We keep getting asked by robotics teachers and clubs for a servo fighting humanoid, a small two-legged robot for ring fights. We'd build each one to order for a single customer, about 40 a year. It has to hold a guard, throw straights and hooks, sidestep, kick sideways on one leg, and get up by itself after a fall. An arm should swing through a right angle in under 0.4 s with nothing in its way. It's steered by radio, and the teacher tunes it from a laptop over USB without opening it. Rings are indoors, dry, flat and level.

To pass the entry check it must stand under 500 mm tall and weigh under 2.5 kg ready to fight. It runs on 7.4 V. One pack has to last two three-minute rounds, and must come out without tools, because nobody should charge it inside the robot. One switch has to stop all the drives. Things will hit it: plan on 68 N on the chest from the front, on top of the head, on the back when it falls over, and on an upper arm from any side, with no lasting damage. Clubs repair at the ringside, so a damaged leg should come off and a spare go on within 15 minutes, with hand tools and no soldering.

We're a small shop for flat and light machined metal parts. There's no money for moulds or press tools, and one person puts each robot together with two hands and a screwdriver. I'd like bought parts and material under 900 euros a robot, before labour. Clubs will also want to keep as few kinds of spares as possible.

The designer's answer:

**What the fight asks for**

The moves need a turning waist, arms that swing, spread and bend, and legs that squat, spread and keep their soles flat. The worst structural case is an arm held out sideways and hit on the elbow: 68 N acts 123 mm outside the shoulder joint, which is 8.4 Nm of tilt. The worst holding case is standing on one leg.

**1. Legs that keep their own soles level**

A chain of hip, knee and ankle pitch drives with two roll drives needs five drives a leg, 17 in all. Two parallelograms in series, thigh and shin, keep the hip, knee and ankle blocks parallel with two drives. With hip roll and ankle roll that makes four a leg. The robot then has 15 drives: eight in the legs, six in the arms, one in the waist. The chain loses because it adds two servos with horns, 2 x 63 = 126 g, and their cost, for a foot pitch that a level ring doesn't need. The price is that the robot can't tip its feet or lean fore and aft at the hips.

**2. One servo for every joint**

I choose a standard-size servo: 2.45 Nm at stall and 375°/s at 7.4 V. A right angle takes 90 / 375 = 0.24 s unloaded. I count on half the stall torque, 1.2 Nm, for holding. One type keeps the purchase simple and the clubs' spares few.

**3. Links of 74 mm**

A parallelogram's drive holds weight x link length x sine of the link's angle. At the 2.5 kg limit on one leg, 1.2 Nm holds a 74 mm link up to 41° from vertical. A 100 mm link would still pass the height limit, but holds only up to 29°.

|Case, at the estimated 2.06 kg (20.2 N)|Torque|
|---|---|
|Two legs, links at 75°|10.1 N x 74 mm x 0.97 = 0.72 Nm|
|One leg, shin at 52° (fighting crouch)|20.2 x 74 x 0.79 = 1.18 Nm|
|One leg, body raised 19 mm, shin at 45°|20.2 x 74 x 0.70 = 1.05 Nm|

So the robot rises before it lifts a foot. The hip roll holds an estimated 1.1 Nm in a kick, with the arms swung over as a counterweight. The ankle roll needs 20.2 N x 27 mm = 0.55 Nm with the weight at the sole's inner edge. Towards the outer edge, 1.2 Nm holds the weight up to 59 mm from the axis. A straight arm of about 250 g with its centre less than 100 mm out asks under 0.25 Nm of its shoulder.

**4. Rear pivots staggered**

The servos ride in the rear links, 31 mm behind the front ones. The rear pivots also lie 17 mm nearer the knee's middle. At 75° this leaves 24 mm between the two pivot lines. Level pivots would leave 8 mm, with no room for the wrapped leads on the servo's front.

**5. Flat plates and corner bars, not folded brackets**

A folded fork has to be sprung over the servo it holds. I use flat plates screwed to 4 mm square bars, so a fork's second plate goes on last, along the pivot. A shim of 0.1 to 0.5 mm takes up the real gap, and the pivot screw puts no thrust on the servo. A bent plate is replaced alone. Neighbouring rows of M2 screws are staggered so that they miss each other.

Plates are 1.5 mm aluminium 6061-T6, and the soles 2 mm. If one upper-arm plate takes 68 N at the elbow, 47 mm below its bars, the stress is 68 x 47 / (44 x 1.5² / 6) = 194 MPa, against a yield of about 240. At 1 mm it would be 436 MPa.

**6. Shafts held at both ends**

At twelve of the joints, an 8 mm cap under the servo carries an idler pivot opposite the horn, so servo and cap fill 44 mm between two plates. The idler runs in a flanged 3 x 8 x 3 mm ball bearing.

**7. Slewing rings at waist and shoulders**

Here the next part sits on the end of the shaft and can't reach round the servo. On the 5.3 mm root of the spline, which has an M3 hole in it, 8.4 Nm would mean about 640 MPa. A 54 mm acetal ring takes the tilt instead. It turns round an aluminium keeper that is centred on the servo's boss, with an acetal thrust washer above. The horn floats along the spline and passes on torque only. A shim sets 0.05 mm of axial play and is changed as the track wears.

**8. Battery behind the chest, electronics in the head**

Chest floor and deck run on backwards and form a vented box. Their rear corners stand 2 mm behind the door's screw heads and take a fall on the back. The pack, 7.4 V and 1,000 mAh, is strapped to a door with two captive thumb screws. Six minutes allow an average of 10 A; the crouch takes about 4.5 A. A 30 A fuse sits straight on the battery connector, on the robot's side, and each servo has a resettable fuse of 2.6 A. The main switch feeds the controller, which has to hold the power transistors on, so switching off cuts every drive. The USB port faces out through the mouth.

**9. Leads that let a leg come off**

The nine leads of legs and pelvis end in a row of sockets outside the pelvis's back. Each moving loop is held at both ends by a tie, a clip or the servo it comes from, so no plug takes its pull. The waist loop is 175 mm long where 145 are needed, and the hip loop 121 where 114 are.

**How the pieces are made**

- Plates: laser-cut with their holes, then countersunk, reamed or tapped where needed, and tumbled. 18 of them are countersunk and chamfered from both faces. No press tools.
- Corner bars, tie, stays and door nuts: sawn, drilled, tapped.
- Rings, keepers, washers and spacers: turned.
- Idler and knee caps: milled in two set-ups, anodised.
- Socket carrier and solder cover: printed in PA12, with no mould.
- Controller board: four-layer FR4, with sockets for all 15 servos.
- Bought: servos, horns, bearings, shims, screws, pack, switch, connectors, receiver and gyro.

**How it goes together**

1. Press bearings, spacers and nuts into their plates.
2. Build the pelvis round its three servos.
3. Build each leg from its outer side inward, and screw it to its hip horn. Add the hip's back plate over its shim and plug in the leads.
4. Set the chest on the waist ring, then add shoulder drives, deck with open head, and box sides.
5. Add yokes and arms; the front cheeks go on last.
6. Tie and plug the leads, close the head, fit the battery.

To change a leg, unplug it, cut its tie, and take off the hip's back plate and the horn screws.

**Check against the brief**

- Height under 500 mm: met, 2 + 33.5 + 251 + 136 = 422.5 mm.
- Mass under 2.5 kg: to be tested; the estimate is 2.06 kg. At the full 2.5 kg, lifting a foot would need 1.28 Nm, more than the 1.2 I count on.
- Arm through 90° in 0.4 s: met, about 0.27 s plus a few hundredths to speed up. The arm's weight asks a tenth of the stall torque and so takes about a tenth off the speed.
- 7.4 V, radio and USB from outside: met.
- Two rounds on a pack: to be tested.
- Pack out without tools: met.
- One switch for all drives: met. There are no brakes, so the robot sinks when it is off.
- 68 N on chest, head and back: not shown; the plates are to be tested, and the drives are overloaded. On the head it puts (20.2 + 68) / 2 x 74 x 0.79 = 2.6 Nm on each shin drive in the crouch, and 88.2 x 74 x 0.70 = 4.6 Nm on one leg, where the hip roll gets up to 1.1 Nm + 68 N x 30 mm = 3.1 Nm, against 2.45 Nm at stall. Thigh, shin and hip roll drives need overload clutches too, unless the servo's maker rates the gears for that. On the chest's edge, 53 mm off the middle, it twists the waist with 3.6 Nm, and on a rear corner, 45 mm off, with 3.1 Nm, so the waist's clutch has to slip there as well. On an upper arm: missed. At the elbow it puts 68 N x 82 mm = 5.6 Nm on the shoulder roll and up to 68 N x 98.5 mm = 6.7 Nm on the shoulder pitch, both over twice the stall torque. On an arm held out and hit from the front, it twists the waist with 68 N x 180 mm = 12.2 Nm. The drives are pushed back, and their gears are the weak spot. These five drives need overload clutches between horn and plate, which slip before the gears suffer, and end stops, which then save the leads and let a clutch catch again at its one angle. Rings and yokes have to make room for them, the slip torque has to be found by test, and their weight comes out of the one-leg reserve.
- Guard, punches, sidestep and kick: to be tested. One-leg moves leave under a tenth of the holding torque in reserve.
- Getting up: to be tested, from a wide straddle with hips and links at 75°. The controller lifts each arm clear before the leg below it spreads. With the right arm left hanging, the shin's front link would hit the fist at 32.5° of hip roll.
- Leg changed in 15 minutes: to be tested.
- One-person assembly: met, since each plate is screwed on before the next. The estimated 640 screws cost hours.
- Few kinds of spares: met for servos and pivot bearings, with one type each. Missed for one plate, the side of the front links, which has a left and a right version only because of a 2 mm tie hole near one end. No lead is tied there. Without that hole the plate, turned end for end, serves the other side too, countersunk on one face as it is. Another 18 plates would need both versions if they were countersunk on one face only. They have their holes countersunk and chamfered from both faces, so a plate is turned over for the other side. In a 1.5 mm plate that leaves 0.7 mm of straight hole under a screw head instead of 1.1; whether the thinner metal still takes the blows has to be tested. The front links' side can be struck by the robot's own fist, so it keeps its full metal.
- 900 euros: not costed. The single servo type, 15 drives instead of 17, and flat plates without tooling serve it; the five clutches, and any in the legs, add to the bill. The whole parts list has to be priced for 40 robots a year before release.

The model that follows has neither the clutches and their stops nor a single version of the front links' side yet. I can't release the robot for building until clutches and stops are in and have passed the arm blow, the leg drives are safe from the blow on the head, and the parts are priced. That plate needn't hold it up.

design.py (build123d, millimetres) builds the pieces and their assembly, and ends with product, the parts list, where each made piece names the folder of its shop programs. Part 1 of 3:

FILE: design.py
"""A fighting humanoid with 15 servos: flat aluminium plates, screwed to square corner bars.

x is forward, y to the robot's left, z up. In a limb's own frame y points outward, on either side.
A plate is drawn in XY with its outer, countersunk face on top.
"""
from collections import defaultdict, namedtuple
from math import acos, atan2, cos, degrees, hypot, pi, radians, sin

from build123d import *


# ---------------------------------------------------------------- stock and fastenings
T = 1.5                             # every plate but the sole
SOLE_T = 2
BAR = 4                             # square corner bar
INSET = BAR / 2                     # from a wall to the screws in its corner bar
M2, M3 = 2, 3
PITCH = {M2: 0.4, M3: 0.5}
M2_HOLE, M2_FREE, M3_HOLE, M3_FREE, PIVOT_HOLE = 2.2, 2.3, 3.2, 3.4, 3.1
SUNK_HEAD = 3                       # JCIS 10-70 type 1 countersunk head, M2
SUNK_SCREWS = {"Plate screw": 5, "Long plate screw": 6}         # the long one goes into plastic, or through two plates
SERVO_SCREW, SERVO_SCREW_HEAD = 6, (3, 0.6)                     # JCIS 10-70 type 1 pan head, M2: in a free hole it leaves a servo where its pilot puts it
TOOL_HOLE = 2
TIE_THREAD, TIE_DRILL = 5, 6.5
PAN_HEAD = {M2: (4, 1.6), M3: (5.6, 2.4)}                       # ISO 7045
NUT_FLATS, NUT_HEX, NUT_HEIGHT = 5.5, 2.4, 4                    # ISO 10511 M3
STANDOFF_D, STANDOFF_L, PIVOT_NUT_L = 4.2, 14, 6                # self-clinching M3 standoffs, under the board and at the hip's front pivots
LEAD_IN = 0.3

# Flanged ball bearing MF83ZZ with an extended inner ring. A screw clamps that ring, and the flange takes the side load, not the fit.
BEARING_D, FLANGE_D, FLANGE_T = 8, 9.2, 0.6
SEAT = BEARING_D - 0.01                                         # reamed for a press fit
OUTER_WIDTH, INNER_WIDTH, INNER_D = 3, 4, 4.6
RING_PROUD = FLANGE_T + (INNER_WIDTH - OUTER_WIDTH) / 2         # inner ring above the plate, on the flange side
GAP = INNER_WIDTH - RING_PROUD - T                              # and on the other side: the gap between two plates that turn

# A fork's second plate is screwed on last, along the pivot, over a shim that is picked for the gap: 0.1 to 0.5 thick.
# So no fork is sprung open, and the pivot's screw puts no thrust on bearing or servo
SHIM_D, SHIM_T = 6, 0.3                                         # DIN 988 3 x 6, at its middle thickness
SHIM_SEAT, SHIM_RIM = 6.1, 0.2                                  # the recess that keeps it in a knee cap or a short spacer

LEAD_D, POWER_D, SIGNAL_D = 2.2, 3.4, 1.3                       # a servo's lead is flat, 3.9 x 1.3, and drawn round
SLEEVE_D, HARNESS_D = 5.5, 6.5                                  # spiral wrap round two or three leads, and round five
ZIP_W, ZIP_T, ZIP_HEAD, ZIP_BITE = 2.5, 1, (3.5, 4, 4.5), 0.2   # a tie is drawn so far into what it grips
ZIP_BRIDGE, ZIP_SLOT, ZIP_SLOT_R = 6.4, (1.5, 3.2), 0.3         # it passes two slots, and goes round the bridge between them

# ---------------------------------------------------------------- servo: z = 0 is its top face, +x runs to its far end
SERVO_L, SERVO_W, SERVO_H, SERVO_R = 40.7, 20.4, 36, 1.5        # standard size case
SERVO_COVER, SERVO_BASE = 15, 4.5
SERVO_MID = SERVO_L / 2 - SERVO_W / 2
SERVO_BOSS_D, SERVO_BOSS_H, SERVO_PILOT = 13, 2, 13.2
SERVO_ROW, SERVO_FAR, SERVO_HALFWAY = 7.7, 28, 11               # M2 holes in the case's corners and in the idler cap
SERVO_CORNERS = [(x, y) for x in (-SERVO_ROW, SERVO_FAR) for y in (-SERVO_ROW, SERVO_ROW)]
SERVO_TOP_THREAD, SERVO_THREAD = 5.5, 4.5
SPLINE_D, SPLINE_ROOT, SPLINE_TEETH, SPLINE_TOP = 5.9, 5.3, 25, 5.5   # 25T servo spline
SHAFT_DEPTH, SHAFT_THREAD = 8, 6.5
OUTLET_Z, OUTLET_L = -33.5, 1.5
HORN_TOP, HORN_D, HORN_T, HORN_HUB, HORN_CIRCLE = 7, 21, 3.5, 9, 8
CAP_T, CAP_STEP, CAP_STEP_R, CAP_BOSS, CAP_PILOT = 8, 6, 2.3, 6, 6.1
KNEE_BOSS, KNEE_PILOT = 8, 8.1                                  # of a knee cap
CAP_WINDOW_R = 2.1
CAP_WINDOWS = [(17, 0, 24, 8.4), (19, 0, 11, 17.6), (6.5, 0, 4.6, 17.6),
               (-0.5, -6.5, 7, 4.6), (-0.5, 6.5, 7, 4.6), (-6.5, 0, 4.6, 8)]        # x, y, length, width
STACK = SERVO_H + CAP_T                                         # between the two plates that hold a servo

# ---------------------------------------------------------------- slewing rings of waist and shoulders: z = 0 on the servo's plate
# A keeper is screwed to the servo's plate and centred on the servo's boss. Its flange is the whole track: it runs between the lip of an acetal ring
# and an acetal thrust washer, which turn with the other plate and take weight, pull and tilt. The ring stands clear of the servo's plate.
# The washer centres the ring on the horn. Keeper and ring each stray 0.1 at most from the shaft, so the ring's bore runs free, and only stops a blow.
# The horn has no centre screw there: it floats along the spline.
HORN_FLOAT = 0.3                    # more than the heights of horn and spline stray
RING_STACK = HORN_TOP + HORN_FLOAT  # from the servo's top face to the turning plate
RING_LIFT, RING_PLAY, RING_SIDE_PLAY, PILOT_PLAY = 0.3, 0.05, 0.5, 0.06                     # the last two on the diameter
RING_D, RING_T = 54, RING_STACK - T - RING_LIFT
RING_BORE, RING_POCKET, RING_LIP, RING_CIRCLE = 33.5, 40, 2.2, 23.5
RING_BEVEL, RING_RELIEF = 42, 1.9   # a shoulder ring is bevelled from this diameter and so far, to clear the head
RING_SHIM = (28, 40, 0.2)           # DIN 988, behind the washer: picked in steps of 0.05 for the play, and changed as the track wears
WASHER_BORE, WASHER_D, WASHER_T = HORN_D + PILOT_PLAY, RING_POCKET - PILOT_PLAY, 1.5
KEEPER_D, KEEPER_RECESS, KEEPER_WEB, KEEPER_CIRCLE, KEEPER_ANGLE = 39.2, 25.4, 1.5, 14.5, 35
KEEPER_BORE, KEEPER_SPIGOT, KEEPER_SPIGOT_L, KEEPER_WAY = SERVO_BOSS_D + PILOT_PLAY, 15, 1.3, 15.4      # the spigot passes freely through the plate
KEEPER_NECK, KEEPER_NECK_H = RING_BORE - RING_SIDE_PLAY, RING_LIFT + RING_LIP + RING_PLAY
KEEPER_H, KEEPER_LAND, KEEPER_RELIEF = RING_LIFT + RING_T - RING_SHIM[2] - WASHER_T, 32, 0.3    # the washer runs outside the land's diameter
RING_HOLES = [(RING_CIRCLE * cos(radians(a)), RING_CIRCLE * sin(radians(a))) for a in range(45, 360, 90)]
KEEPER_HOLES = [(k * KEEPER_CIRCLE * cos(radians(KEEPER_ANGLE)), j * KEEPER_CIRCLE * sin(radians(KEEPER_ANGLE))) for k in (-1, 1) for j in (-1, 1)]
KEEPER_ACCESS = [(k * SERVO_ROW, j * SERVO_ROW) for k in (-1, 1) for j in (-1, 1)]          # to the servo's screws, either way round

# ---------------------------------------------------------------- leg
SIDES = {"right": -1, "left": 1}
HIP_Y = 30
LEG_IN, LEG_OUT = -16.5, 39.5       # inside faces of the hip, knee and ankle blocks, from the roll axes
LEG_MID, LEG_WIDTH = (LEG_IN + LEG_OUT) / 2, LEG_OUT - LEG_IN
LEG_BARS = (LEG_IN + INSET, LEG_OUT - INSET)
LINK = 74                           # between the pivots of all eight links
STAGGER_X, STAGGER_Z = 31, 17       # a rear pivot lies this far behind its front pivot, and this much nearer the knee's middle
ROLL_DROP = 19.5                    # from a roll axis to the front pivot of its block
BLOCK_FRONT = 7.5                   # from a front pivot to the front plate of a hip or ankle block
LOBE, PIVOT_LOBE = 11.5, 7.5        # plate round a horn or an idler, and round a link pivot

HIP_PIVOT_X = 9
HIP_FRONT = HIP_PIVOT_X + BLOCK_FRONT
HIP_TOP, HIP_SHOULDER, HIP_BOTTOM = -14, -11.5, -28
HIP_ARCH_R, HIP_ARCH_TOP = 29.5, -17
HIP_SIDE_ROW, HIP_OUTER_ROW, HIP_INNER_ROW = (-16.5, -26), (-13.5, -22.5), (-19.5,)
HIP_END_SCREWS = [(LEG_BARS[0], z) for z in HIP_INNER_ROW] + [(LEG_BARS[1], z) for z in HIP_OUTER_ROW]

KNEE = 64                           # between its front pivots
KNEE_NOSE, KNEE_LOBE = 6.5, 12
KNEE_FRONT_H, KNEE_WINDOW = 47, (41, 23, 11)
KNEE_BAR_X = KNEE_NOSE - T - INSET
KNEE_SIDE_ROW, KNEE_FRONT_ROW = (-16.5, -7.5, 7.5, 16.5), (-11.5, 11.5)
KNEE_SIDE_SCREWS = [(z, KNEE_BAR_X) for z in KNEE_SIDE_ROW]
KNEE_FRONT_SCREWS = [(y - LEG_MID, z) for y in LEG_BARS for z in KNEE_FRONT_ROW]
KNEE_SERVOS = [(k * (KNEE / 2 - STAGGER_Z), -STAGGER_X) for k in (-1, 1)]
KNEE_HORN_TURN = 45

LINK_W, WEB_L, WEB_WINDOW = 13, 43, (40, 17, 2)
LINK_SPAN = LEG_WIDTH + 2 * (T + GAP) + SHIM_T                  # between the two sides of a front link
LINK_MID = LEG_MID - SHIM_T / 2                                 # its shims lie on the inner side
LINK_BAR_X = LINK_W / 2 - T - INSET
LINK_SIDE_ROW, WEB_ROW = (-19.5, -10, 10, 19.5), (-15, -5.5, 5.5, 15)
LINK_SIDE_SCREWS = [(LINK_BAR_X, z) for z in LINK_SIDE_ROW]
WEB_SCREWS = [(k * (LINK_SPAN / 2 - INSET), z) for k in (-1, 1) for z in WEB_ROW]
LINK_TIE_HOLE = 27

REAR_W, REAR_TAPER, REAR_TIE_HOLE = 22, 45, 51
THIGH_CLIP_Y, SHIN_CLIP_Y, CLIP_ALONG = 9, 12, 14               # a cable clip sticks on the front of each link's servo, so far from its shaft
REAR_OUT = LEG_OUT - HORN_TOP       # inside faces of a rear link
REAR_IN = REAR_OUT - STACK
REAR_OUTER_SCREWS = [(k * SERVO_ROW, SERVO_FAR) for k in (-1, 1)]
REAR_INNER_SCREWS = [(k * SERVO_ROW, SERVO_HALFWAY) for k in (-1, 1)]
LONG_SPACER, SHORT_SPACER = LEG_OUT - REAR_OUT - T - GAP, REAR_IN - LEG_IN - T - GAP - SHIM_T
IDLER_SEAT, KNEE_SEAT = T - SHIM_T, T + SHORT_SPACER            # from a cap's back to its shim
SPACER_D, SPACER_NOSE, SPACER_NOSE_L = 10, 5, 0.6
SPACER_SEAT, SPACER_PRESS, SPIGOT_L = 4.5, 0.03, 1.4            # a spacer's spigot is pressed into a reamed hole

ANKLE_BACK, ANKLE_HEEL = BLOCK_FRONT - STACK, -43
ANKLE_TOP, ANKLE_DIP, ANKLE_BOTTOM = -3, -10.5, -32
ANKLE_WINDOW, ANKLE_WINDOW_Y = (15, 14, 3), 17                  # in the back plate
ANKLE_BARS = (ANKLE_BACK + INSET, BLOCK_FRONT - INSET)
ANKLE_SIDE_ROW, ANKLE_END_ROW = (-5.5, -15, -24.5), (-10.5, -20, -29.5)
ANKLE_SIDE_SCREWS = [(x, z) for x in ANKLE_BARS for z in ANKLE_SIDE_ROW]
ANKLE_END_SCREWS = [(y, z) for y in LEG_BARS for z in ANKLE_END_ROW]
ANKLE_FRONT_SCREWS = ANKLE_END_SCREWS + [(SERVO_HALFWAY, k * SERVO_ROW - ROLL_DROP) for k in (-1, 1)]
ANKLE_BACK_SCREWS = ANKLE_END_SCREWS + [(SERVO_FAR, k * SERVO_ROW - ROLL_DROP) for k in (-1, 1)]

UPRIGHT_H, UPRIGHT_TOE, FOOT_PITCH = 33.5, 33, 9.5
FOOT_FRONT, FOOT_BACK = BLOCK_FRONT + T + GAP, ANKLE_BACK - HORN_TOP      # inside faces of the uprights
FOOT_BARS = (FOOT_BACK + INSET, FOOT_FRONT - INSET)
UPRIGHT_ROW = tuple(-9 + k * FOOT_PITCH for k in range(5))
SOLE_ROW = tuple(y + FOOT_PITCH / 2 for y in UPRIGHT_ROW[:-1])
UPRIGHT_SCREWS = [(y, INSET - UPRIGHT_H) for y in UPRIGHT_ROW]
SOLE_SCREWS = [(x, y) for x in FOOT_BARS for y in SOLE_ROW]
SOLE_HEEL, SOLE_TOE, SOLE_IN, SOLE_OUT, SOLE_WAIST = -82, 54, -27, 64, 54
SOLE_HOLE, SOLE_HOLE_AT, SOLE_CORNER_HOLE, SOLE_CORNER_IN = 28, (-16, 14), 2.5, 7

# ---------------------------------------------------------------- pelvis: z = 0 at the hip roll axes
PELVIS_FRONT = HIP_FRONT - HORN_TOP
PELVIS_BACK = PELVIS_FRONT - STACK
HIP_BACK = PELVIS_BACK - T - GAP
HIP_BARS = (HIP_BACK + INSET, HIP_FRONT - INSET)
HIP_SIDE_SCREWS = [(x, z) for x in HIP_BARS for z in HIP_SIDE_ROW]
PELVIS_TOP, PELVIS_HALF, PELVIS_TOP_HALF = 37, 42, 26.5
WAIST_X = -1
PELVIS_BARS = (PELVIS_BACK + INSET, PELVIS_FRONT - INSET)
PELVIS_END_ROW, PELVIS_TOP_ROW, PELVIS_TIE_Z = (20.5,), (15.5, 24), -9.5
PELVIS_END_SCREWS = [(0, PELVIS_TIE_Z)] + [(k * y, PELVIS_TOP - INSET) for k in (-1, 1) for y in PELVIS_END_ROW]
HIP_SERVO_ROWS = [k * HIP_Y + j * SERVO_ROW for k in (-1, 1) for j in (-1, 1)]
PELVIS_BACK_SCREWS = PELVIS_END_SCREWS + [(y, SERVO_HALFWAY) for y in HIP_SERVO_ROWS]
PELVIS_TOP_SCREWS = [(k * y, x) for x in PELVIS_BARS for k in (-1, 1) for y in PELVIS_TOP_ROW]
WAIST_SERVO_SCREWS = [(y, WAIST_X - x) for x, y in SERVO_CORNERS]
WAIST_KEEPER_SCREWS = [(y, WAIST_X + x) for x, y in KEEPER_HOLES]
PELVIS_GROMMET_AT, PELVIS_ZIP_AT = (13.5, 19.5), (14.5, -3)     # a leg's leads are tied inside the back plate, and leave above
PELVIS_ZIP_LEAN = 25                # the tie aims them round the foot of the hip's servo
PELVIS_WINDOW, PELVIS_WINDOW_AT = (14, 15, 3), (30.5, 23)       # in the back plate

# ---------------------------------------------------------------- chest and head, in the pelvis's coordinates
FLOOR = PELVIS_TOP + RING_STACK
CHEST_FRONT, CHEST_BACK, DECK = 25, -51, 82
CHEST_BARS = (CHEST_BACK + INSET, CHEST_FRONT - INSET)
FLOOR_HALF, HEAD_HALF = 41, 43.5
FLOOR_END_ROW, FLOOR_ROW = (-32.5, -4.5, 4.5, 32.5), (-27, -12, 12, 27)
DECK_END_ROW, DECK_ROW = (-23.5, 23.5), (-28, -10, 10, 28)
SHOULDER_X, SHOULDER_Z, SHOULDER_TILT = -12.5, 54, 15           # the pitch axes meet here, and rise outward
MOUNT = 50.8                                                    # along the pitch axis to the servo's top face
YOKE_BASE = MOUNT + RING_STACK
MOUNT_W, MOUNT_END_ROW, MOUNT_ROW = 23, (2, -8), (-3, 7)
MOUNT_PAD = (29, 18)                                            # it is wider under the keeper's foot
MOUNT_WINDOW, MOUNT_WINDOW_X = (11, 13, 3), -38.5
MOUNT_SCREWS = [(z, x) for x in CHEST_BARS for z in MOUNT_ROW]
MOUNT_SERVO_SCREWS, MOUNT_KEEPER_SCREWS = ([(y, SHOULDER_X + x) for x, y in points] for points in (SERVO_CORNERS, KEEPER_HOLES))
STAY, STAY_OFFSET = (6, 10), 1                                  # across and along the pitch axis; its holes lie off the middle
STAY_AT = (MOUNT - SERVO_H - STAY[1] / 2, SERVO_ROW - STAY_OFFSET)
STAY_THREAD, STAY_DRILL = 4.5, 5.7
POST_X, POST_HALF, POST_TOP, POST_END_ROW, POST_ROW = -27.5, 12, 67, (-8, 8), (-4, 4)
STAY_L = CHEST_FRONT - POST_X
STAY_ROW = [CHEST_FRONT - SHOULDER_X - x for x in (SERVO_FAR, -SERVO_ROW)]
STAY_BORE, STAY_BORES = 6, (19, 27, 35)                         # to lighten it
POST_END_SCREWS = [(y, FLOOR + T + INSET) for y in POST_END_ROW]


def turned(x, y, angle, about=(0, 0)):
    a = radians(angle)
    return about[0] + x * cos(a) - y * sin(a), about[1] + x * sin(a) + y * cos(a)


def both_sides(points):
    return [(k * x, y) for x, y in points for k in (-1, 1)]


MOUNT_END_SCREWS = [turned(MOUNT - INSET, z, SHOULDER_TILT, (0, SHOULDER_Z)) for z in MOUNT_END_ROW]
STAY_SCREWS = both_sides([turned(STAY_AT[0], STAY_AT[1] - STAY_OFFSET, SHOULDER_TILT, (0, SHOULDER_Z))])
CHEST_END_SCREWS = [(y, FLOOR + T + INSET) for y in FLOOR_END_ROW] + [(y, DECK - INSET) for y in DECK_END_ROW]
CHEST_FRONT_SCREWS = CHEST_END_SCREWS + STAY_SCREWS + both_sides(MOUNT_END_SCREWS[:1])
CHEST_BACK_SCREWS = CHEST_END_SCREWS + both_sides(MOUNT_END_SCREWS)
CHEST_TAB, CHEST_TOOL_HOLES = (26.5, 56), [(38.5, 78), (44.5, 54), (15, 47)]
FLOOR_SCREWS = [(y, x) for x in CHEST_BARS for y in FLOOR_ROW] + [(y, POST_X + INSET) for y in POST_ROW]
FLOOR_RING_SCREWS = [(y, WAIST_X + x) for x, y in RING_HOLES]
DECK_SCREWS = [(y, x) for x in CHEST_BARS for y in DECK_ROW]
BAY_HALF, BAY_SILL, BAY_TOP = 38, 52.5, 75.5                    # a window in the chest's back for the leads, edged with rubber
TONGUE_HALF, TONGUE_TOP, TONGUE_ZIP_AT = 10.5, 58.5, (4.4, 54.5)    # it rises from the sill, and the waist's harness is tied to it
RISER_X, GROMMET_AT, GROMMET_SLOT = -27, (26.5, -28.5), (24, 10)    # cable ways through the deck
FLOOR_WINDOW, FLOOR_WINDOW_AT = (22, 20, 4), (25.5, -33.5)
HARNESS_IN, HARNESS_OUT = (0, -58.8), (0, -40)                  # the waist's harness passes floor and deck, well behind the pelvis's corners
GROMMET_WALL, GROMMET_LIP, GROMMET_FLANGE = 0.8, 1.2, 1
CLIP_BASE, CLIP_H, CLIP_BORE = (8, 10, 1), 5.3, 5

# Floor and deck run on behind the chest and form the battery's box; their rear corners take a fall on the back
BOX_HALF, DOOR, SKID, SKID_W, DOOR_PLAY = HEAD_HALF + T, -86, -92, 12, 0.2
VENT_W, VENT_PITCH = 6, 9
FLOOR_VENTS, DECK_VENTS = ([(0, -75)], 17, 8), ([(0, -77.5), (0, -61.5)], 14, 8)            # middle of each row, length and number of its slots
SIDE_VENTS = ([(-68, 64)], 23, 2)
BOX_BAR_X, BOX_BAR_ROW = -66, (FLOOR + T + INSET, DECK - INSET)
BATTERY, BATTERY_Z, PAD = (18, 72, 23), 64, (70, 3)             # strapped to its door over a foam pad
BATTERY_X = DOOR + PAD[1] + BATTERY[0] / 2
STRAP_Y, STRAP_W, STRAP_T = 29.5, 10, 0.8
DOOR_NUT, DOOR_NUT_ROW, DOOR_NUT_BORE = (8, 6, 14), (-4.5, 4.5), 4.5                        # the screw's thread comes free in the plain bore
THUMB_HEAD, THUMB_WAIST, THUMB_L = (12, 2.5), (2.2, 6), 10      # DIN 653 M3, with a thinned shank that stays in the door's tapped hole
DOOR_SCREWS = both_sides([(BOX_HALF - DOOR_NUT[1] / 2, BATTERY_Z)])
BOX_BAR_SCREWS = [(BOX_BAR_X, z) for z in BOX_BAR_ROW]
BOX_NUT_SCREWS = [(DOOR + DOOR_NUT[0] / 2, BATTERY_Z + z) for z in DOOR_NUT_ROW]

HEAD_FOOT, HEAD_TOP, FACE, HEAD_BACK = DECK + T, 134.5, 16, -34.5
HEAD_SIDE_BAR_X, HEAD_ROW = -10, (-8, 8)
HEAD_ZIP_AT, HEAD_ZIP_LEAN = (-34.4, 104.9), 27.5               # an arm's leads are tied to the strip behind the slanted slot
HEAD_WALL_ROW = (HEAD_FOOT + INSET, HEAD_TOP - INSET)
FACE_SCREWS = [(0, z) for z in HEAD_WALL_ROW]
HEAD_SIDE_SCREWS = [(HEAD_SIDE_BAR_X, z) for z in HEAD_WALL_ROW]
HEAD_FOOT_SCREWS = [(y, FACE - INSET) for y in HEAD_ROW] + both_sides([(HEAD_HALF - INSET, HEAD_SIDE_BAR_X + x) for x in HEAD_ROW])
BOX_SCREWS = both_sides([(BOX_HALF - INSET, BOX_BAR_X + x) for x in HEAD_ROW])              # through floor and deck
DECK_WINDOW = (62, 28, 3)                                                                   # under the board
SWITCH_X, SWITCH_RIGHT, SWITCH_CUTOUT, SWITCH_BEZEL = -41, 27, (13.5, 8.7), (15, 10.5)      # KCD11 rocker, in the deck behind the head
SWITCH_BODY, SWITCH_DEPTH, SWITCH_TAB = 10, 14, 2.5

BOARD_X, BOARD_L, BOARD_W, BOARD_T, BOARD_R = -3, 80, 36, 1.6, 2
BOARD_HOLES = [(x, y) for x in (-14, 14) for y in (-35, 35)]
BOARD_Z = DECK + STANDOFF_L
POSTS = [(y, BOARD_X + x) for x, y in BOARD_HOLES]
# On the board, from its middle
SOCKET_X, SOCKET_PITCH, SOCKET, SOCKET_FLOOR = -10.5, 4, (9.4, 3.8, 8), 2.5
PLUG, PLUG_KEY, PLUG_GRIP = (7.9, 2.6, 14), 0.4, 0.02           # three-pin servo plug, 2.54 mm pitch, with a key
PLUG_X, PLUG_TOP = BOARD_X + SOCKET_X, BOARD_Z + BOARD_T + SOCKET_FLOOR + PLUG[2]
CHANNELS = ["hip roll", "thigh", "shin", "ankle roll", "shoulder pitch", "shoulder roll", "elbow"]
SOCKET_Y = {"waist": 0} | {f"{side} {joint}": k * SOCKET_PITCH * n for side, k in SIDES.items() for n, joint in enumerate(CHANNELS, 1)}
BATTERY_PADS, POWER_HOLE = [(-3.6, 35.5), (3.6, 35.5)], 3       # minus, plus
COVER_FROM, COVER_BACK, COVER_T, COVER_WALL, COVER_PLAY = 31.5, -22.6, 2, 1.5, 0.3          # a cover over those pads, under two of the board's screws
COVER_TRAY, COVER_DEPTH, COVER_CHANNEL = 22, 2.8, 4.4           # each solder tail lies in a channel of its own
LUG, LUG_ZIP_Z = (2.5, 2 * POWER_D, 7), 7                       # on the cover, for the tie round the battery's wires
MODULE_SOCKETS, MODULE_SOCKET = {"Receiver": (14, -10.5), "Gyro": (14, 10.5)}, (4.5, 9.9, 8)    # JST PH, four pins
SWITCH_SOCKET_AT, SWITCH_SOCKET = (14, -20), (4.5, 5.9, 8)      # JST PH, two pins
MODULES = {"Receiver": (18, 30, 6), "Gyro": (16, 21, 3.5)}      # taped inside the head's sides
MODULE_X, MODULE_Z, MODULE_SIDE = -1, 120, {"Receiver": -1, "Gyro": 1}
XT60, XT60_PITCH, XT60_AT = (15.6, 25, 8.2), 7.2, (-11.5, 70)   # Amass XT60, plugged together, on the battery's front
FUSE = (10, 20, 8)                                              # the main fuse in its holder, straight on the XT60's plus pin

# The leads of legs and pelvis end in a row of sockets behind the pelvis, in the open: so a leg or a servo comes off, and the waist's harness stays
INLINE_L, INLINE_DEPTH, INLINE_Z = 16, 8, -3
INLINE_Y = {joint: n * SOCKET[1] for n, joint in enumerate(["waist", *CHANNELS[:4]])}
CARRIER_HALF, CARRIER_BOTTOM, CARRIER_T, CARRIER_LIFT = max(INLINE_Y.values()) + SOCKET[1] / 2, -21, 2.5, 4     # the hips swing under it
CARRIER_SCREWS, CARRIER_BOSS, CARRIER_ACCESS, INSERT = [(0, -2), (0, 11)], 7, 6, (3, 4)     # heat-set inserts M2
LEDGE, LEDGE_BELOW, LEDGE_ABOVE = 1.5, 2.5, 0.6                 # they take the push and the pull of a plug
ROW_ZIP_Z, CARRIER_ZIP_AT = 4.5, (8.5, -17)

# ---------------------------------------------------------------- arm
YOKE_H, YOKE_BULGE = 40, 5
YOKE_HALF = (STACK + T + GAP + HORN_TOP) / 2                    # inside faces of the cheeks
YOKE_ROLL = (96.5, -16.5)                                       # the roll axis, along and across the pitch axis
CHEEK_ROW, YOKE_BASE_ROW = (-18, -9, 0, 9, 18), (-13.5, 13.5)
CHEEK_HOLE, CHEEK_HOLE_AT = 14, (73, -5)                        # lightens the rear cheek
CHEEK_SCREWS = [(YOKE_BASE + T + INSET, z) for z in CHEEK_ROW]
YOKE_BASE_SCREWS = both_sides([(YOKE_HALF - INSET, z) for z in YOKE_BASE_ROW])
ARM_X = HORN_TOP + STACK / 2 - YOKE_HALF                        # the arm's middle, from the pitch axis
ARM_IN, ARM_TOP, ARM_BAND = -14.5, -8.5, -35
ARM_OUT = ARM_IN + STACK
ARM_BARS = (ARM_IN + INSET, ARM_OUT - INSET)
ARM_SIDE_ROW, ARM_END_ROW, ARM_NOTCH = (-10.5, -19.5, -24, -33), (-15, -28.5), 11
ARM_WINDOW, ARM_WINDOW_AT = (12, 18, 3), (18, -22)              # in the back plate
ELBOW, ELBOW_SERVO_LEAN = (4, -82), 33
ARM_SIDE_SCREWS = both_sides([(STACK / 2 - INSET, z) for z in ARM_SIDE_ROW])
ARM_END_SCREWS = [(y, z) for y in ARM_BARS for z in ARM_END_ROW]
ARM_FRONT_SCREWS = ARM_END_SCREWS + both_sides([(SERVO_ROW, -SERVO_HALFWAY)])
ARM_BACK_SCREWS = ARM_END_SCREWS + both_sides([(SERVO_ROW, -SERVO_FAR)])
ARM_OUTER_SCREWS = ARM_SIDE_SCREWS + [turned(x, y, ELBOW_SERVO_LEAN, ELBOW) for x, y in REAR_INNER_SCREWS]
ARM_INNER_SCREWS = ARM_SIDE_SCREWS + [turned(x, y, ELBOW_SERVO_LEAN, ELBOW) for x, y in REAR_OUTER_SCREWS]
FIST_L, FIST_HALF, FIST_LOBE = 124, 37.5, 12
FIST_IN, FIST_OUT = ARM_IN - HORN_TOP, ARM_OUT + T + GAP
FIST_SPACERS = [(0, -54.5), (-29, -101), (29, -101)]
FIST_SPACER_D, FIST_SPACER_L, FIST_THREAD, FIST_DRILL = 7, FIST_OUT - FIST_IN, 8, 10

# ---------------------------------------------------------------- corner bars: ends, and the tapped holes of each pair of faces
Bar = namedtuple("Bar", "start end first second")
BARS = {
    "Foot bar": Bar(-LOBE, UPRIGHT_ROW[-1] + 2.5, UPRIGHT_ROW, SOLE_ROW),
    "Ankle bar": Bar(ANKLE_BOTTOM, ANKLE_TOP, ANKLE_END_ROW, ANKLE_SIDE_ROW),
    "Link bar": Bar(-WEB_L / 2, WEB_L / 2, WEB_ROW, LINK_SIDE_ROW),
    "Knee bar": Bar(-19, 19, KNEE_FRONT_ROW, KNEE_SIDE_ROW),
    "Hip outer bar": Bar(HIP_BOTTOM, HIP_SHOULDER, HIP_OUTER_ROW, HIP_SIDE_ROW),
    "Hip inner bar": Bar(HIP_BOTTOM, HIP_TOP, HIP_INNER_ROW, HIP_SIDE_ROW),
    "Pelvis bar": Bar(12.5, PELVIS_TOP_HALF, PELVIS_END_ROW, PELVIS_TOP_ROW),
    "Floor bar": Bar(-36, 36, FLOOR_END_ROW, FLOOR_ROW),
    "Deck bar": Bar(-31, 31, DECK_END_ROW, DECK_ROW),
    "Post bar": Bar(-11, 11, POST_END_ROW, POST_ROW),
    "Mount bar": Bar(-10.5, 10.5, MOUNT_END_ROW, MOUNT_ROW),
    "Head bar": Bar(-11, 11, (0,), HEAD_ROW),
    "Yoke bar": Bar(-YOKE_H / 2, YOKE_H / 2, CHEEK_ROW, YOKE_BASE_ROW),
    "Arm bar": Bar(ARM_BAND, ARM_TOP, ARM_END_ROW, ARM_SIDE_ROW),
}

# ---------------------------------------------------------------- pose and ranges, in degrees from standing upright
HIP_ROLL, THIGH, SHIN = 15.5, 48, 52
ARM_POSE = {"right": (-15, 24, 72), "left": (-18.5, 20, 77)}    # pitch, roll, elbow
WAIST_RANGE, PITCH_RANGE, ROLL_RANGE, ELBOW_RANGE = (-90, 90), (-135, 135), (0, 140), (0, 120)
HIP_RANGE, LINK_RANGE = (-10, 75), (-10, 75)                    # it gets up from a deep, wide straddle
ANKLE_RANGE = (-24, 75)             # the block meets the foot bar beyond -25; up to 75 the sole stays flat under the spread leg
LEG_LENGTH = 2 * ROLL_DROP + KNEE + LINK * (cos(radians(THIGH)) + cos(radians(SHIN)))
LEG_SPREAD, LEG_DROP = LEG_LENGTH * sin(radians(HIP_ROLL)), LEG_LENGTH * cos(radians(HIP_ROLL))
HIP_HEIGHT = SOLE_T + UPRIGHT_H + LEG_DROP


# ================================================================ features that the plates share
Lobe = namedtuple("Lobe", "x y r")
ON_FLOOR = (Align.CENTER, Align.CENTER, Align.MIN)


def outline(*corners):
    """A face, counter-clockwise through corners (x, y), rounded corners (x, y, radius) and round Lobes."""
    rings = [(Vector(c[0], c[1]), c.r if isinstance(c, Lobe) else 0) for c in corners]
    normals = []
    for (p, r), (q, s) in zip(rings, rings[1:] + rings[:1]):
        normals.append(atan2((q - p).Y, (q - p).X) - acos((r - s) / (q - p).length))
    out = lambda angle: Vector(cos(angle), sin(angle))
    bends = []
    for k, (corner, (centre, _)) in enumerate(zip(corners, rings)):
        before, radius = normals[k - 1], corner[2] if len(corner) > 2 else 0
        sweep = (normals[k] - before) % (2 * pi)
        if not isinstance(corner, Lobe):
            if sweep > pi:
                sweep, radius = sweep - 2 * pi, -radius
            centre -= out(before + sweep / 2) * (radius / cos(sweep / 2))
        bends.append([centre + out(before + sweep * f) * radius for f in ((0, 0.5, 1) if radius else (0,))])
    edges = []
    for bend, following in zip(bends, bends[1:] + bends[:1]):
        if len(bend) > 1:
            edges.append(Edge.make_three_point_arc(*bend))
        edges.append(Edge.make_line(bend[-1], following[0]))
    return Face(Wire(edges))


def flipped(corners):
    return [Lobe(-c.x, c.y, c.r) if isinstance(c, Lobe) else (-c[0], *c[1:]) for c in reversed(corners)]


def symmetric(*half):
    """An outline from its +x half, given from the bottom up."""
    return outline(*half, *(c for c in flipped(half) if c[0]))


def holes(points, diameter):
    with Locations(*points):
        Hole(diameter / 2, depth=2 * SOLE_T)


def sunk_holes(points, thickness=T, below=False):
    """For M2 countersunk screws."""
    with Locations(*[Pos(x, y, 0) * Rot(180, 0, 0) if below else Pos(x, y, thickness) for x, y in points]):
        CounterSinkHole(M2_HOLE / 2, SUNK_HEAD / 2, depth=2 * thickness, counter_sink_angle=90)


def bearing_seats(points, below=False):
    """Reamed for MF83 bearings, with a lead-in on the flange's side."""
    with Locations(*[Pos(x, y, 0) * Rot(180, 0, 0) if below else Pos(x, y, T) for x, y in points]):
        CounterSinkHole(SEAT / 2, BEARING_D / 2 + LEAD_IN, depth=2 * T, counter_sink_angle=90)


def two_sided_holes(points, thickness=T, hole=M2_HOLE, rim=SUNK_HEAD):
    """Countersunk or chamfered from both faces: so one plate serves both sides of the robot."""
    with Locations(*[(x, y, thickness) for x, y in points]):
        CounterSinkHole(hole / 2, rim / 2, depth=2 * thickness, counter_sink_angle=90)
    with Locations(*points):
        Cone(rim / 2, (rim - thickness) / 2, thickness / 2, align=ON_FLOOR, mode=Mode.SUBTRACT)


def two_sided_bearing_seats(points):
    two_sided_holes(points, hole=SEAT, rim=BEARING_D + 2 * LEAD_IN)


def spacer_seat(point):
    """Reamed for a spacer's spigot, which comes from either face."""
    two_sided_holes([point], hole=SPACER_SEAT, rim=SPACER_SEAT + 2 * LEAD_IN)


def windows(points, size):
    """They take weight off a plate."""
    with BuildSketch() as sketch:
        with Locations(*points):
            RectangleRounded(*size)
    return sketch.sketch


def vents(rows, length, count):
    """Slots in the battery's box, too small for a finger or a fist's corner to reach the pack"""
    with BuildSketch() as sketch:
        with Locations(*rows), GridLocations(VENT_PITCH, 0, count, 1):
            SlotOverall(length, VENT_W, rotation=90)
    return sketch.sketch


def zip_slots(point, lean=0):
    """The two slots of a cable tie, on either side of the middle."""
    with BuildSketch() as sketch:
        with Locations(*[Pos(k * point[0], point[1]) * Rot(0, 0, k * lean) for k in (-1, 1)]), GridLocations(ZIP_BRIDGE + ZIP_SLOT[0], 0, 2, 1):
            RectangleRounded(*ZIP_SLOT, ZIP_SLOT_R)
    return sketch.sketch


def horn_pattern(centre=(0, 0), turn=0):
    """The centre screw and the four screws of a disc horn."""
    return [centre] + [turned(HORN_CIRCLE, 0, turn + a, centre) for a in range(0, 360, 90)]


# ================================================================ foot and ankle
def make_sole():
    middle = (SOLE_HEEL + SOLE_TOE) / 2
    with BuildPart() as plate:
        extrude(outline((SOLE_HEEL, SOLE_IN, 5), (SOLE_TOE, SOLE_IN, 5), (SOLE_TOE, SOLE_OUT, 4), (middle, SOLE_WAIST, 250), (SOLE_HEEL, SOLE_OUT, 4)), SOLE_T)
        holes([SOLE_HOLE_AT], SOLE_HOLE)
        holes([(x, y) for x in (SOLE_HEEL + SOLE_CORNER_IN, SOLE_TOE - SOLE_CORNER_IN) for y in (SOLE_IN + SOLE_CORNER_IN, SOLE_OUT - SOLE_CORNER_IN)], SOLE_CORNER_HOLE)
        two_sided_holes(SOLE_SCREWS, SOLE_T)
    return plate.part


def upright_outline():
    return outline((-LOBE, -UPRIGHT_H), (UPRIGHT_TOE, -UPRIGHT_H), Lobe(0, 0, LOBE))


def make_front_upright():
    with BuildPart() as plate:
        extrude(upright_outline(), T)
        two_sided_bearing_seats([(0, 0)])
        two_sided_holes(UPRIGHT_SCREWS)
    return plate.part


def make_rear_upright():
    with BuildPart() as plate:
        extrude(upright_outline(), T)
        holes(horn_pattern(), M3_HOLE)
        two_sided_holes(UPRIGHT_SCREWS)
    return plate.part


def make_ankle_side():
    with BuildPart() as plate:
        extrude(outline((ANKLE_HEEL, ANKLE_BOTTOM, 1), (BLOCK_FRONT, ANKLE_BOTTOM), Lobe(0, 0, PIVOT_LOBE), (-17, 9.5, 20),
                        Lobe(-STAGGER_X, STAGGER_Z, PIVOT_LOBE), (ANKLE_HEEL, 6, 25)), T)
        holes([(0, 0)], PIVOT_HOLE)
        spacer_seat((-STAGGER_X, STAGGER_Z))
        two_sided_holes(ANKLE_SIDE_SCREWS)
    return plate.part


def ankle_end_outline(overlap):
    inner, outer = LEG_IN - overlap, LEG_OUT + overlap
    return outline((inner, ANKLE_BOTTOM), (outer, ANKLE_BOTTOM), (outer, ANKLE_TOP), (LEG_MID, ANKLE_DIP, 60), (inner, ANKLE_TOP))


def make_ankle_front():
    with BuildPart() as plate:
        extrude(ankle_end_outline(T), T)
        holes([(0, -ROLL_DROP)], CAP_PILOT)
        holes([(SERVO_FAR, -ROLL_DROP - SERVO_ROW)], TOOL_HOLE)
        two_sided_holes(ANKLE_FRONT_SCREWS)
    return plate.part


def make_ankle_back():
    with BuildPart() as plate:
        with BuildSketch():
            add(ankle_end_outline(0))
            add(windows([(ANKLE_WINDOW_Y, -ROLL_DROP)], ANKLE_WINDOW), mode=Mode.SUBTRACT)
        extrude(amount=T)
        holes([(0, -ROLL_DROP)], SERVO_PILOT)
        two_sided_holes(ANKLE_BACK_SCREWS)
    return plate.part


# ================================================================ links and knee
def make_link_side():
    with BuildPart() as plate:
        with BuildSketch():
            SlotCenterToCenter(LINK, LINK_W, rotation=90)
        extrude(amount=T)
        bearing_seats([(0, -LINK / 2), (0, LINK / 2)])
        holes([(0, LINK_TIE_HOLE)], TOOL_HOLE)
        sunk_holes(LINK_SIDE_SCREWS)
    return plate.part


def make_link_side_mirrored():
    """But for the tie hole, it is the other one turned end for end. Sunk from one face only, it keeps more metal under its screw heads."""
    with BuildPart() as plate:
        add(make_link_side())
        mirror(about=Plane.YZ, mode=Mode.REPLACE)
    return plate.part


def make_link_web():
    with BuildPart() as plate:
        with BuildSketch():
            Rectangle(LINK_SPAN, WEB_L)
            RectangleRounded(*WEB_WINDOW, mode=Mode.SUBTRACT)
        extrude(amount=T)
        sunk_holes(WEB_SCREWS)
    return plate.part


def rear_link_outline():
    return symmetric((REAR_W / 2, -REAR_W / 2, 5), (REAR_W / 2, REAR_TAPER, 40), Lobe(0, LINK, PIVOT_LOBE))


def make_rear_link_outer():
    with BuildPart() as plate:
        extrude(rear_link_outline(), T)
        holes([(0, 0)], SERVO_PILOT)
        holes(REAR_INNER_SCREWS, TOOL_HOLE)
        holes([(0, REAR_TIE_HOLE)], M3_HOLE)
        bearing_seats([(0, LINK)], below=True)
        sunk_holes(REAR_OUTER_SCREWS)
    return plate.part


def make_rear_link_inner():
    with BuildPart() as plate:
        extrude(rear_link_outline(), T)
        holes([(0, 0)], KNEE_PILOT)
        holes(REAR_OUTER_SCREWS, TOOL_HOLE)
        holes([(0, REAR_TIE_HOLE)], M3_HOLE)
        bearing_seats([(0, LINK)], below=True)
        sunk_holes(REAR_INNER_SCREWS)
    return plate.part


def knee_outline():
    """x runs up the knee from its middle, y forward."""
    return symmetric(Lobe(*KNEE_SERVOS[1], KNEE_LOBE), Lobe(KNEE / 2, 0, KNEE_NOSE))


def make_knee_outer():
    with BuildPart() as plate:
        extrude(knee_outline(), T)
        holes(both_sides([(KNEE / 2, 0)]), PIVOT_HOLE)
        for servo in KNEE_SERVOS:
            holes(horn_pattern(servo, KNEE_HORN_TURN), M3_HOLE)
        sunk_holes(KNEE_SIDE_SCREWS)
    return plate.part


def make_knee_inner():
    with BuildPart() as plate:
        extrude(knee_outline(), T)
        holes(both_sides([(KNEE / 2, 0)]), PIVOT_HOLE)
        bearing_seats(KNEE_SERVOS)
        sunk_holes(KNEE_SIDE_SCREWS)
    return plate.part


def make_knee_front():
    with BuildPart() as plate:
        with BuildSketch():
            Rectangle(LEG_WIDTH, KNEE_FRONT_H)
            RectangleRounded(*KNEE_WINDOW, mode=Mode.SUBTRACT)
        extrude(amount=T)
        sunk_holes(KNEE_FRONT_SCREWS)
    return plate.part


# ================================================================ hip and pelvis
def hip_end_sketch():
    inner, outer = LEG_IN - T, LEG_OUT + T
    with BuildSketch() as sketch:
        add(outline((inner, HIP_BOTTOM), (outer, HIP_BOTTOM), (outer, HIP_SHOULDER, 2), Lobe(0, 0, LOBE), (inner, HIP_TOP + 1, 3)))
        with Locations((LEG_MID, HIP_ARCH_TOP - HIP_ARCH_R)):
            Circle(HIP_ARCH_R, mode=Mode.SUBTRACT)
    return sketch.sketch


def make_hip_front():
    with BuildPart() as plate:
        extrude(hip_end_sketch(), T)
        holes(horn_pattern(), M3_HOLE)
        two_sided_holes(HIP_END_SCREWS)
    return plate.part


def make_hip_back():
    with BuildPart() as plate:
        extrude(hip_end_sketch(), T)
        two_sided_bearing_seats([(0, 0)])
        two_sided_holes(HIP_END_SCREWS)
    return plate.part


def make_hip_side():
    rear = (HIP_PIVOT_X - STAGGER_X, -ROLL_DROP - STAGGER_Z)
    with BuildPart() as plate:
        extrude(outline((HIP_BACK, HIP_TOP), (HIP_BACK, HIP_BOTTOM - 1, 3), Lobe(*rear, PIVOT_LOBE), (-5, HIP_BOTTOM, 15),
                        (HIP_FRONT, HIP_BOTTOM), (HIP_FRONT, HIP_TOP)), T)
        holes([(HIP_PIVOT_X, -ROLL_DROP)], STANDOFF_D)
        spacer_seat(rear)
        two_sided_holes(HIP_SIDE_SCREWS)
    return plate.part


def pelvis_outline(top):
    return symmetric((6, -12, 2), (6, -8, 1), (19, -8, 2), (22, -LOBE, 3), (PELVIS_HALF, -LOBE, 8), (PELVIS_HALF, 32, 3),
                     (37, 35.5, 3), (PELVIS_TOP_HALF + 2, 35.5, 1), (PELVIS_TOP_HALF, top, 1))


def make_pelvis_front():
    with BuildPart() as plate:
        with BuildSketch():
            add(pelvis_outline(PELVIS_TOP))
            add(symmetric((16, -1, 2), (16, 14.5, 1), (33, 14.5, 2), (33, 25, 2), (16, 25, 1), (16, 30, 2)), mode=Mode.SUBTRACT)
        extrude(amount=T)
        holes(both_sides([(HIP_Y, 0)]), SERVO_PILOT)
        holes([(y, SERVO_HALFWAY) for y in HIP_SERVO_ROWS], TOOL_HOLE)
        sunk_holes(PELVIS_END_SCREWS + [(y, SERVO_FAR) for y in HIP_SERVO_ROWS])
    return plate.part


def make_pelvis_back():
    with BuildPart() as plate:
        with BuildSketch():
            add(pelvis_outline(PELVIS_TOP + T))
            with Locations(*both_sides([PELVIS_GROMMET_AT])):
                SlotOverall(*GROMMET_SLOT, rotation=90, mode=Mode.SUBTRACT)
            add(windows(both_sides([PELVIS_WINDOW_AT]), PELVIS_WINDOW), mode=Mode.SUBTRACT)
            add(zip_slots(PELVIS_ZIP_AT, PELVIS_ZIP_LEAN), mode=Mode.SUBTRACT)
        extrude(amount=T)
        holes(both_sides([(HIP_Y, 0)]), CAP_PILOT)
        sunk_holes(PELVIS_BACK_SCREWS)
        sunk_holes(CARRIER_SCREWS, below=True)
    return plate.part


def make_socket_carrier():
    """It stands on the pelvis's back (z = 0). The sockets lie between its ledges, and the waist's harness is tied on below them."""
    top, face = INLINE_Z + INLINE_L + LEDGE, CARRIER_LIFT + CARRIER_T
    with BuildPart() as carrier:
        with BuildSketch(Plane.XY.offset(CARRIER_LIFT)):
            add(symmetric((CARRIER_HALF, CARRIER_BOTTOM, 3), (CARRIER_HALF, top)))
            add(zip_slots(CARRIER_ZIP_AT), mode=Mode.SUBTRACT)
            with Locations((0, PELVIS_TIE_Z)):
                Circle(CARRIER_ACCESS / 2, mode=Mode.SUBTRACT)
        extrude(amount=CARRIER_T)
        for middle, height in ((INLINE_Z - LEDGE / 2, LEDGE_BELOW), (top - LEDGE / 2, LEDGE_ABOVE)):
            with Locations((0, middle, face)):
                Box(2 * CARRIER_HALF, LEDGE, height, align=ON_FLOOR)
        with Locations(*[(x, y, CARRIER_LIFT) for x, y in both_sides([CARRIER_ZIP_AT])]):       # the ties lie flush
            Box(ZIP_BRIDGE + ZIP_SLOT[0], ZIP_SLOT[1], CARRIER_T - T, align=ON_FLOOR, mode=Mode.SUBTRACT)
        with Locations(*CARRIER_SCREWS):
            Cylinder(CARRIER_BOSS / 2, CARRIER_LIFT, align=ON_FLOOR)
            Hole(INSERT[0] / 2, depth=INSERT[1] + 1)
    return carrier.part

def make_pelvis_top():
    """Its round front lies over the pelvis's front plate, and bears the keeper all round."""
    with BuildPart() as plate:
        extrude(symmetric((PELVIS_TOP_HALF, PELVIS_BACK), (PELVIS_TOP_HALF, PELVIS_FRONT + T, 1), Lobe(0, WAIST_X, RING_D / 2)), T)
        holes([(0, WAIST_X)], KEEPER_WAY)
        holes(WAIST_SERVO_SCREWS, M2_FREE)
        sunk_holes(PELVIS_TOP_SCREWS)
        sunk_holes(WAIST_KEEPER_SCREWS, below=True)
    return plate.part


# ================================================================ slewing rings
def slewing_ring(bevel_from, bevel):
    """The keeper's flange, the thrust washer and the shim lie in its pocket."""
    bore, pocket, rim = RING_BORE / 2, RING_POCKET / 2, RING_D / 2
    with BuildPart() as ring:
        with BuildSketch(Plane.XZ):
            add(outline((bore + LEAD_IN, 0), (bevel_from / 2, 0), (rim, bevel), (rim, RING_T - LEAD_IN), (rim - LEAD_IN, RING_T), (pocket + LEAD_IN, RING_T),
                        (pocket, RING_T - LEAD_IN), (pocket, RING_LIP), (bore + LEAD_IN, RING_LIP), (bore, RING_LIP - LEAD_IN), (bore, LEAD_IN)))
        revolve(axis=Axis.Z)
        with Locations(*RING_HOLES):
            Hole(M2 / 2)
    return ring.part


def make_waist_ring():
    return slewing_ring(RING_D - 2 * LEAD_IN, LEAD_IN)


def make_shoulder_ring():
    return slewing_ring(RING_BEVEL, RING_RELIEF)


def make_ring_keeper():
    """It stands on the servo's plate (z = 0). The servo's boss enters its spigot, and the horn turns in its recess."""
    bore, spigot, recess, land, neck, flange = (d / 2 for d in (KEEPER_BORE, KEEPER_SPIGOT, KEEPER_RECESS, KEEPER_LAND, KEEPER_NECK, KEEPER_D))
    relieved = KEEPER_H - KEEPER_RELIEF
    with BuildPart() as keeper:
        with BuildSketch(Plane.XZ):
            add(outline((bore + LEAD_IN, -KEEPER_SPIGOT_L), (spigot - LEAD_IN, -KEEPER_SPIGOT_L), (spigot, LEAD_IN - KEEPER_SPIGOT_L), (spigot, 0),
                        (neck - LEAD_IN, 0), (neck, LEAD_IN), (neck, KEEPER_NECK_H), (flange, KEEPER_NECK_H), (flange, KEEPER_H - LEAD_IN), (flange - LEAD_IN, KEEPER_H),
                        (land + KEEPER_RELIEF, KEEPER_H), (land, relieved), (recess, relieved), (recess, KEEPER_WEB), (bore, KEEPER_WEB), (bore, LEAD_IN - KEEPER_SPIGOT_L)))
        revolve(axis=Axis.Z)
        with Locations(*KEEPER_HOLES):
            Hole(M2 / 2)
        holes(KEEPER_ACCESS, M3_FREE)
    return keeper.part


def make_thrust_washer():
    """It slides on z = 0. Its bore fits the horn, and its rim the ring's pocket."""
    with BuildPart() as washer:
        Cylinder(WASHER_D / 2, WASHER_T, align=ON_FLOOR)
        Hole(WASHER_BORE / 2)
        chamfer(washer.edges().group_by(Axis.Z)[0], LEAD_IN)
    return washer.part


# ================================================================ chest and head
def chest_outline(bottom, top):
    return symmetric((43, bottom, 2), (53, 57, 4), (46.5, top, 4))


def make_chest_front():
    window = [(11, 53, 2), (37, 53, 2), (43, 59, 3), (39.5, 73.5, 2), (11, 73.5, 2)]
    with BuildPart() as plate:
        with BuildSketch():
            add(chest_outline(FLOOR, HEAD_FOOT))
            add([outline(*window), outline(*flipped(window))], mode=Mode.SUBTRACT)
            with Locations(*both_sides([(CHEST_TAB[0], CHEST_TAB[1] - 2.5)])):
                SlotCenterToCenter(4, 10, rotation=90)
        extrude(amount=T)
        holes(both_sides([CHEST_TAB, *CHEST_TOOL_HOLES]), TOOL_HOLE)
        sunk_holes(CHEST_FRONT_SCREWS)
    return plate.part


def bay_window():
    return symmetric((TONGUE_HALF, TONGUE_TOP, 3), (TONGUE_HALF + TONGUE_TOP - BAY_SILL, BAY_SILL, 3), (BAY_HALF, BAY_SILL, 5), (BAY_HALF, BAY_TOP, 5))


def make_chest_back():
    """It stands between floor and deck."""
    with BuildPart() as plate:
        with BuildSketch():
            add(chest_outline(FLOOR + T, DECK))
            add(bay_window(), mode=Mode.SUBTRACT)
            add(zip_slots(TONGUE_ZIP_AT), mode=Mode.SUBTRACT)
        extrude(amount=T)
        sunk_holes(CHEST_BACK_SCREWS)
    return plate.part


def skid_corners():
    """The rear edge of floor and deck, which is cut back to the door between its corners."""
    edge = DOOR - T
    return (BOX_HALF - SKID_W - (edge - SKID), edge, 4), (BOX_HALF - SKID_W, SKID, 4), (BOX_HALF, SKID, 4)


def make_chest_floor():
    with BuildPart() as plate:
        with BuildSketch():
            add(symmetric(*skid_corners(), (BOX_HALF, CHEST_BACK, 1), (FLOOR_HALF, CHEST_BACK + BAR, 2), (FLOOR_HALF, CHEST_FRONT)))
            add([windows(both_sides([FLOOR_WINDOW_AT]), FLOOR_WINDOW), vents(*FLOOR_VENTS)], mode=Mode.SUBTRACT)
            with Locations(HARNESS_IN):
                SlotOverall(*GROMMET_SLOT, mode=Mode.SUBTRACT)
        extrude(amount=T)
        holes(horn_pattern((0, WAIST_X))[1:], M3_FREE)
        sunk_holes(FLOOR_RING_SCREWS)
        sunk_holes(FLOOR_SCREWS + BOX_SCREWS, below=True)
    return plate.part


def make_chest_deck():
    """x runs to the robot's right, y forward."""
    with BuildPart() as plate:
        with BuildSketch():
            add(symmetric(*skid_corners(), (BOX_HALF, CHEST_FRONT)))
            add([windows([(0, BOARD_X)], DECK_WINDOW), vents(*DECK_VENTS)], mode=Mode.SUBTRACT)
            with Locations(*both_sides([GROMMET_AT]), HARNESS_OUT):
                SlotOverall(*GROMMET_SLOT, mode=Mode.SUBTRACT)
            with Locations((SWITCH_RIGHT, SWITCH_X)):
                Rectangle(*SWITCH_CUTOUT, mode=Mode.SUBTRACT)
        extrude(amount=T)
        holes(POSTS, STANDOFF_D)
        sunk_holes(DECK_SCREWS + BOX_SCREWS)
        sunk_holes(HEAD_FOOT_SCREWS, below=True)
    return plate.part


def make_shoulder_mount():
    """x runs across the pitch axis, y forward."""
    edge, pad, reach = MOUNT_W / 2, MOUNT_PAD[0] / 2, MOUNT_PAD[1] / 2
    with BuildPart() as plate:
        with BuildSketch():
            add(symmetric((edge, CHEST_BACK), (edge, SHOULDER_X - reach - (pad - edge), 3), (pad, SHOULDER_X - reach, 3),
                          (pad, SHOULDER_X + reach, 3), (edge, SHOULDER_X + reach + (pad - edge), 3), (edge, CHEST_FRONT)))
            add(windows([(0, MOUNT_WINDOW_X)], MOUNT_WINDOW), mode=Mode.SUBTRACT)
        extrude(amount=T)
        holes([(0, SHOULDER_X)], KEEPER_WAY)
        holes(MOUNT_SERVO_SCREWS, M2_FREE)
        two_sided_holes(MOUNT_SCREWS + MOUNT_KEEPER_SCREWS)
    return plate.part


def make_shoulder_stay():
    """Screwed under a shoulder servo, it holds the servo's inner end against the arm's leverage."""
    with BuildPart() as stay:
        Box(*STAY, STAY_L, align=ON_FLOOR)
        with Locations(*[Pos(STAY_OFFSET, 0, z) * Rot(90, 0, 0) for z in STAY_ROW]):
            Hole(M2_HOLE / 2, depth=STAY[1])
        with Locations(*[Pos(0, 0, z) * Rot(0, 90, 0) for z in STAY_BORES]):
            Hole(STAY_BORE / 2, depth=STAY[0])
        with Locations((-STAY_OFFSET, 0)):
            end_holes(STAY_L, M2, STAY_THREAD, STAY_DRILL)
    return stay.part


def make_stay_post():
    with BuildPart() as plate:
        extrude(symmetric((POST_HALF, FLOOR + T), (POST_HALF, POST_TOP, 3)), T)
        sunk_holes(POST_END_SCREWS + STAY_SCREWS)
    return plate.part


def make_box_side():
    with BuildPart() as plate:
        with BuildSketch():
            add(outline((DOOR, FLOOR, 1), (CHEST_BACK - T, FLOOR, 1), (CHEST_BACK - T, HEAD_FOOT, 1), (DOOR, HEAD_FOOT, 1)))
            add(vents(*SIDE_VENTS), mode=Mode.SUBTRACT)
        extrude(amount=T)
        two_sided_holes(BOX_BAR_SCREWS + BOX_NUT_SCREWS)
    return plate.part


def make_door_nut():
    """Of brass, since its M3 thread is worked at each change of the battery. The door lies on its -x face."""
    depth, width, height = DOOR_NUT
    with BuildPart() as nut:
        Box(depth, width, height, align=ON_FLOOR)
        with Locations(Pos(-depth / 2, 0, height / 2) * Rot(0, -90, 0)):
            CounterBoreHole(M3 / 2, M3_HOLE / 2, DOOR_NUT_BORE, depth)
        with Locations(*[Pos(0, 0, height / 2 + z) * Rot(90, 0, 0) for z in DOOR_NUT_ROW]):
            Hole(M2 / 2, depth=width)
    return nut.part


def make_battery_door():
    with BuildPart() as plate:
        with BuildSketch():
            add(symmetric((BOX_HALF + T, FLOOR + T + DOOR_PLAY, 2), (BOX_HALF + T, DECK - DOOR_PLAY, 2)))
            with Locations(*both_sides([(STRAP_Y, BATTERY_Z + k * (BATTERY[2] / 2 + 1)) for k in (-1, 1)])):
                RectangleRounded(STRAP_W + 2, 2, 0.5, mode=Mode.SUBTRACT)
        extrude(amount=T)
        holes(DOOR_SCREWS, M3)      # tapped, to keep the thumb screws
    return plate.part


def make_face():
    eye = [(3.5, 120.5, 1.5), (38, 113.5, 1.5), (38, 132, 1.5), (3.5, 126.5, 1.5)]
    mouth = [(24.5, 93.5, 1), (30, 103, 0.8), (35, 93.5, 1), (38, 93.5, 1), (38, 104, 1), (25.5, 105, 1), (21, 94.5, 0.8), (14.5, 106.5, 2), (0, 108.5, 20)]
    with BuildPart() as plate:
        with BuildSketch():
            add(symmetric((HEAD_HALF, HEAD_FOOT), (HEAD_HALF, HEAD_TOP + T)))
            add([outline(*eye), outline(*flipped(eye)), symmetric(*mouth)], mode=Mode.SUBTRACT)
        extrude(amount=T)
        sunk_holes(FACE_SCREWS)
    return plate.part


def make_head_side():
    top, brow, jaw = HEAD_TOP + T, FACE + T, CHEST_FRONT + T
    with BuildPart() as plate:
        with BuildSketch():
            add(outline((-27, HEAD_FOOT, 3), (jaw, HEAD_FOOT), (jaw, 109, 2), (brow, 117, 2), (brow, top), (-47, top, 3), (-51.5, 131.5, 3)))
            SlotCenterPoint((-3.5, 96), (15, 96), 5.5, mode=Mode.SUBTRACT)
            SlotCenterPoint((-32.5, 114.5), (-37.5, 124), 6, mode=Mode.SUBTRACT)
        extrude(amount=T)
        two_sided_holes(HEAD_SIDE_SCREWS)
    return plate.part


def make_head_top():
    with BuildPart() as plate:
        extrude(symmetric((HEAD_HALF, HEAD_BACK - T), (HEAD_HALF, FACE)), T)
        sunk_holes(HEAD_FOOT_SCREWS)
    return plate.part
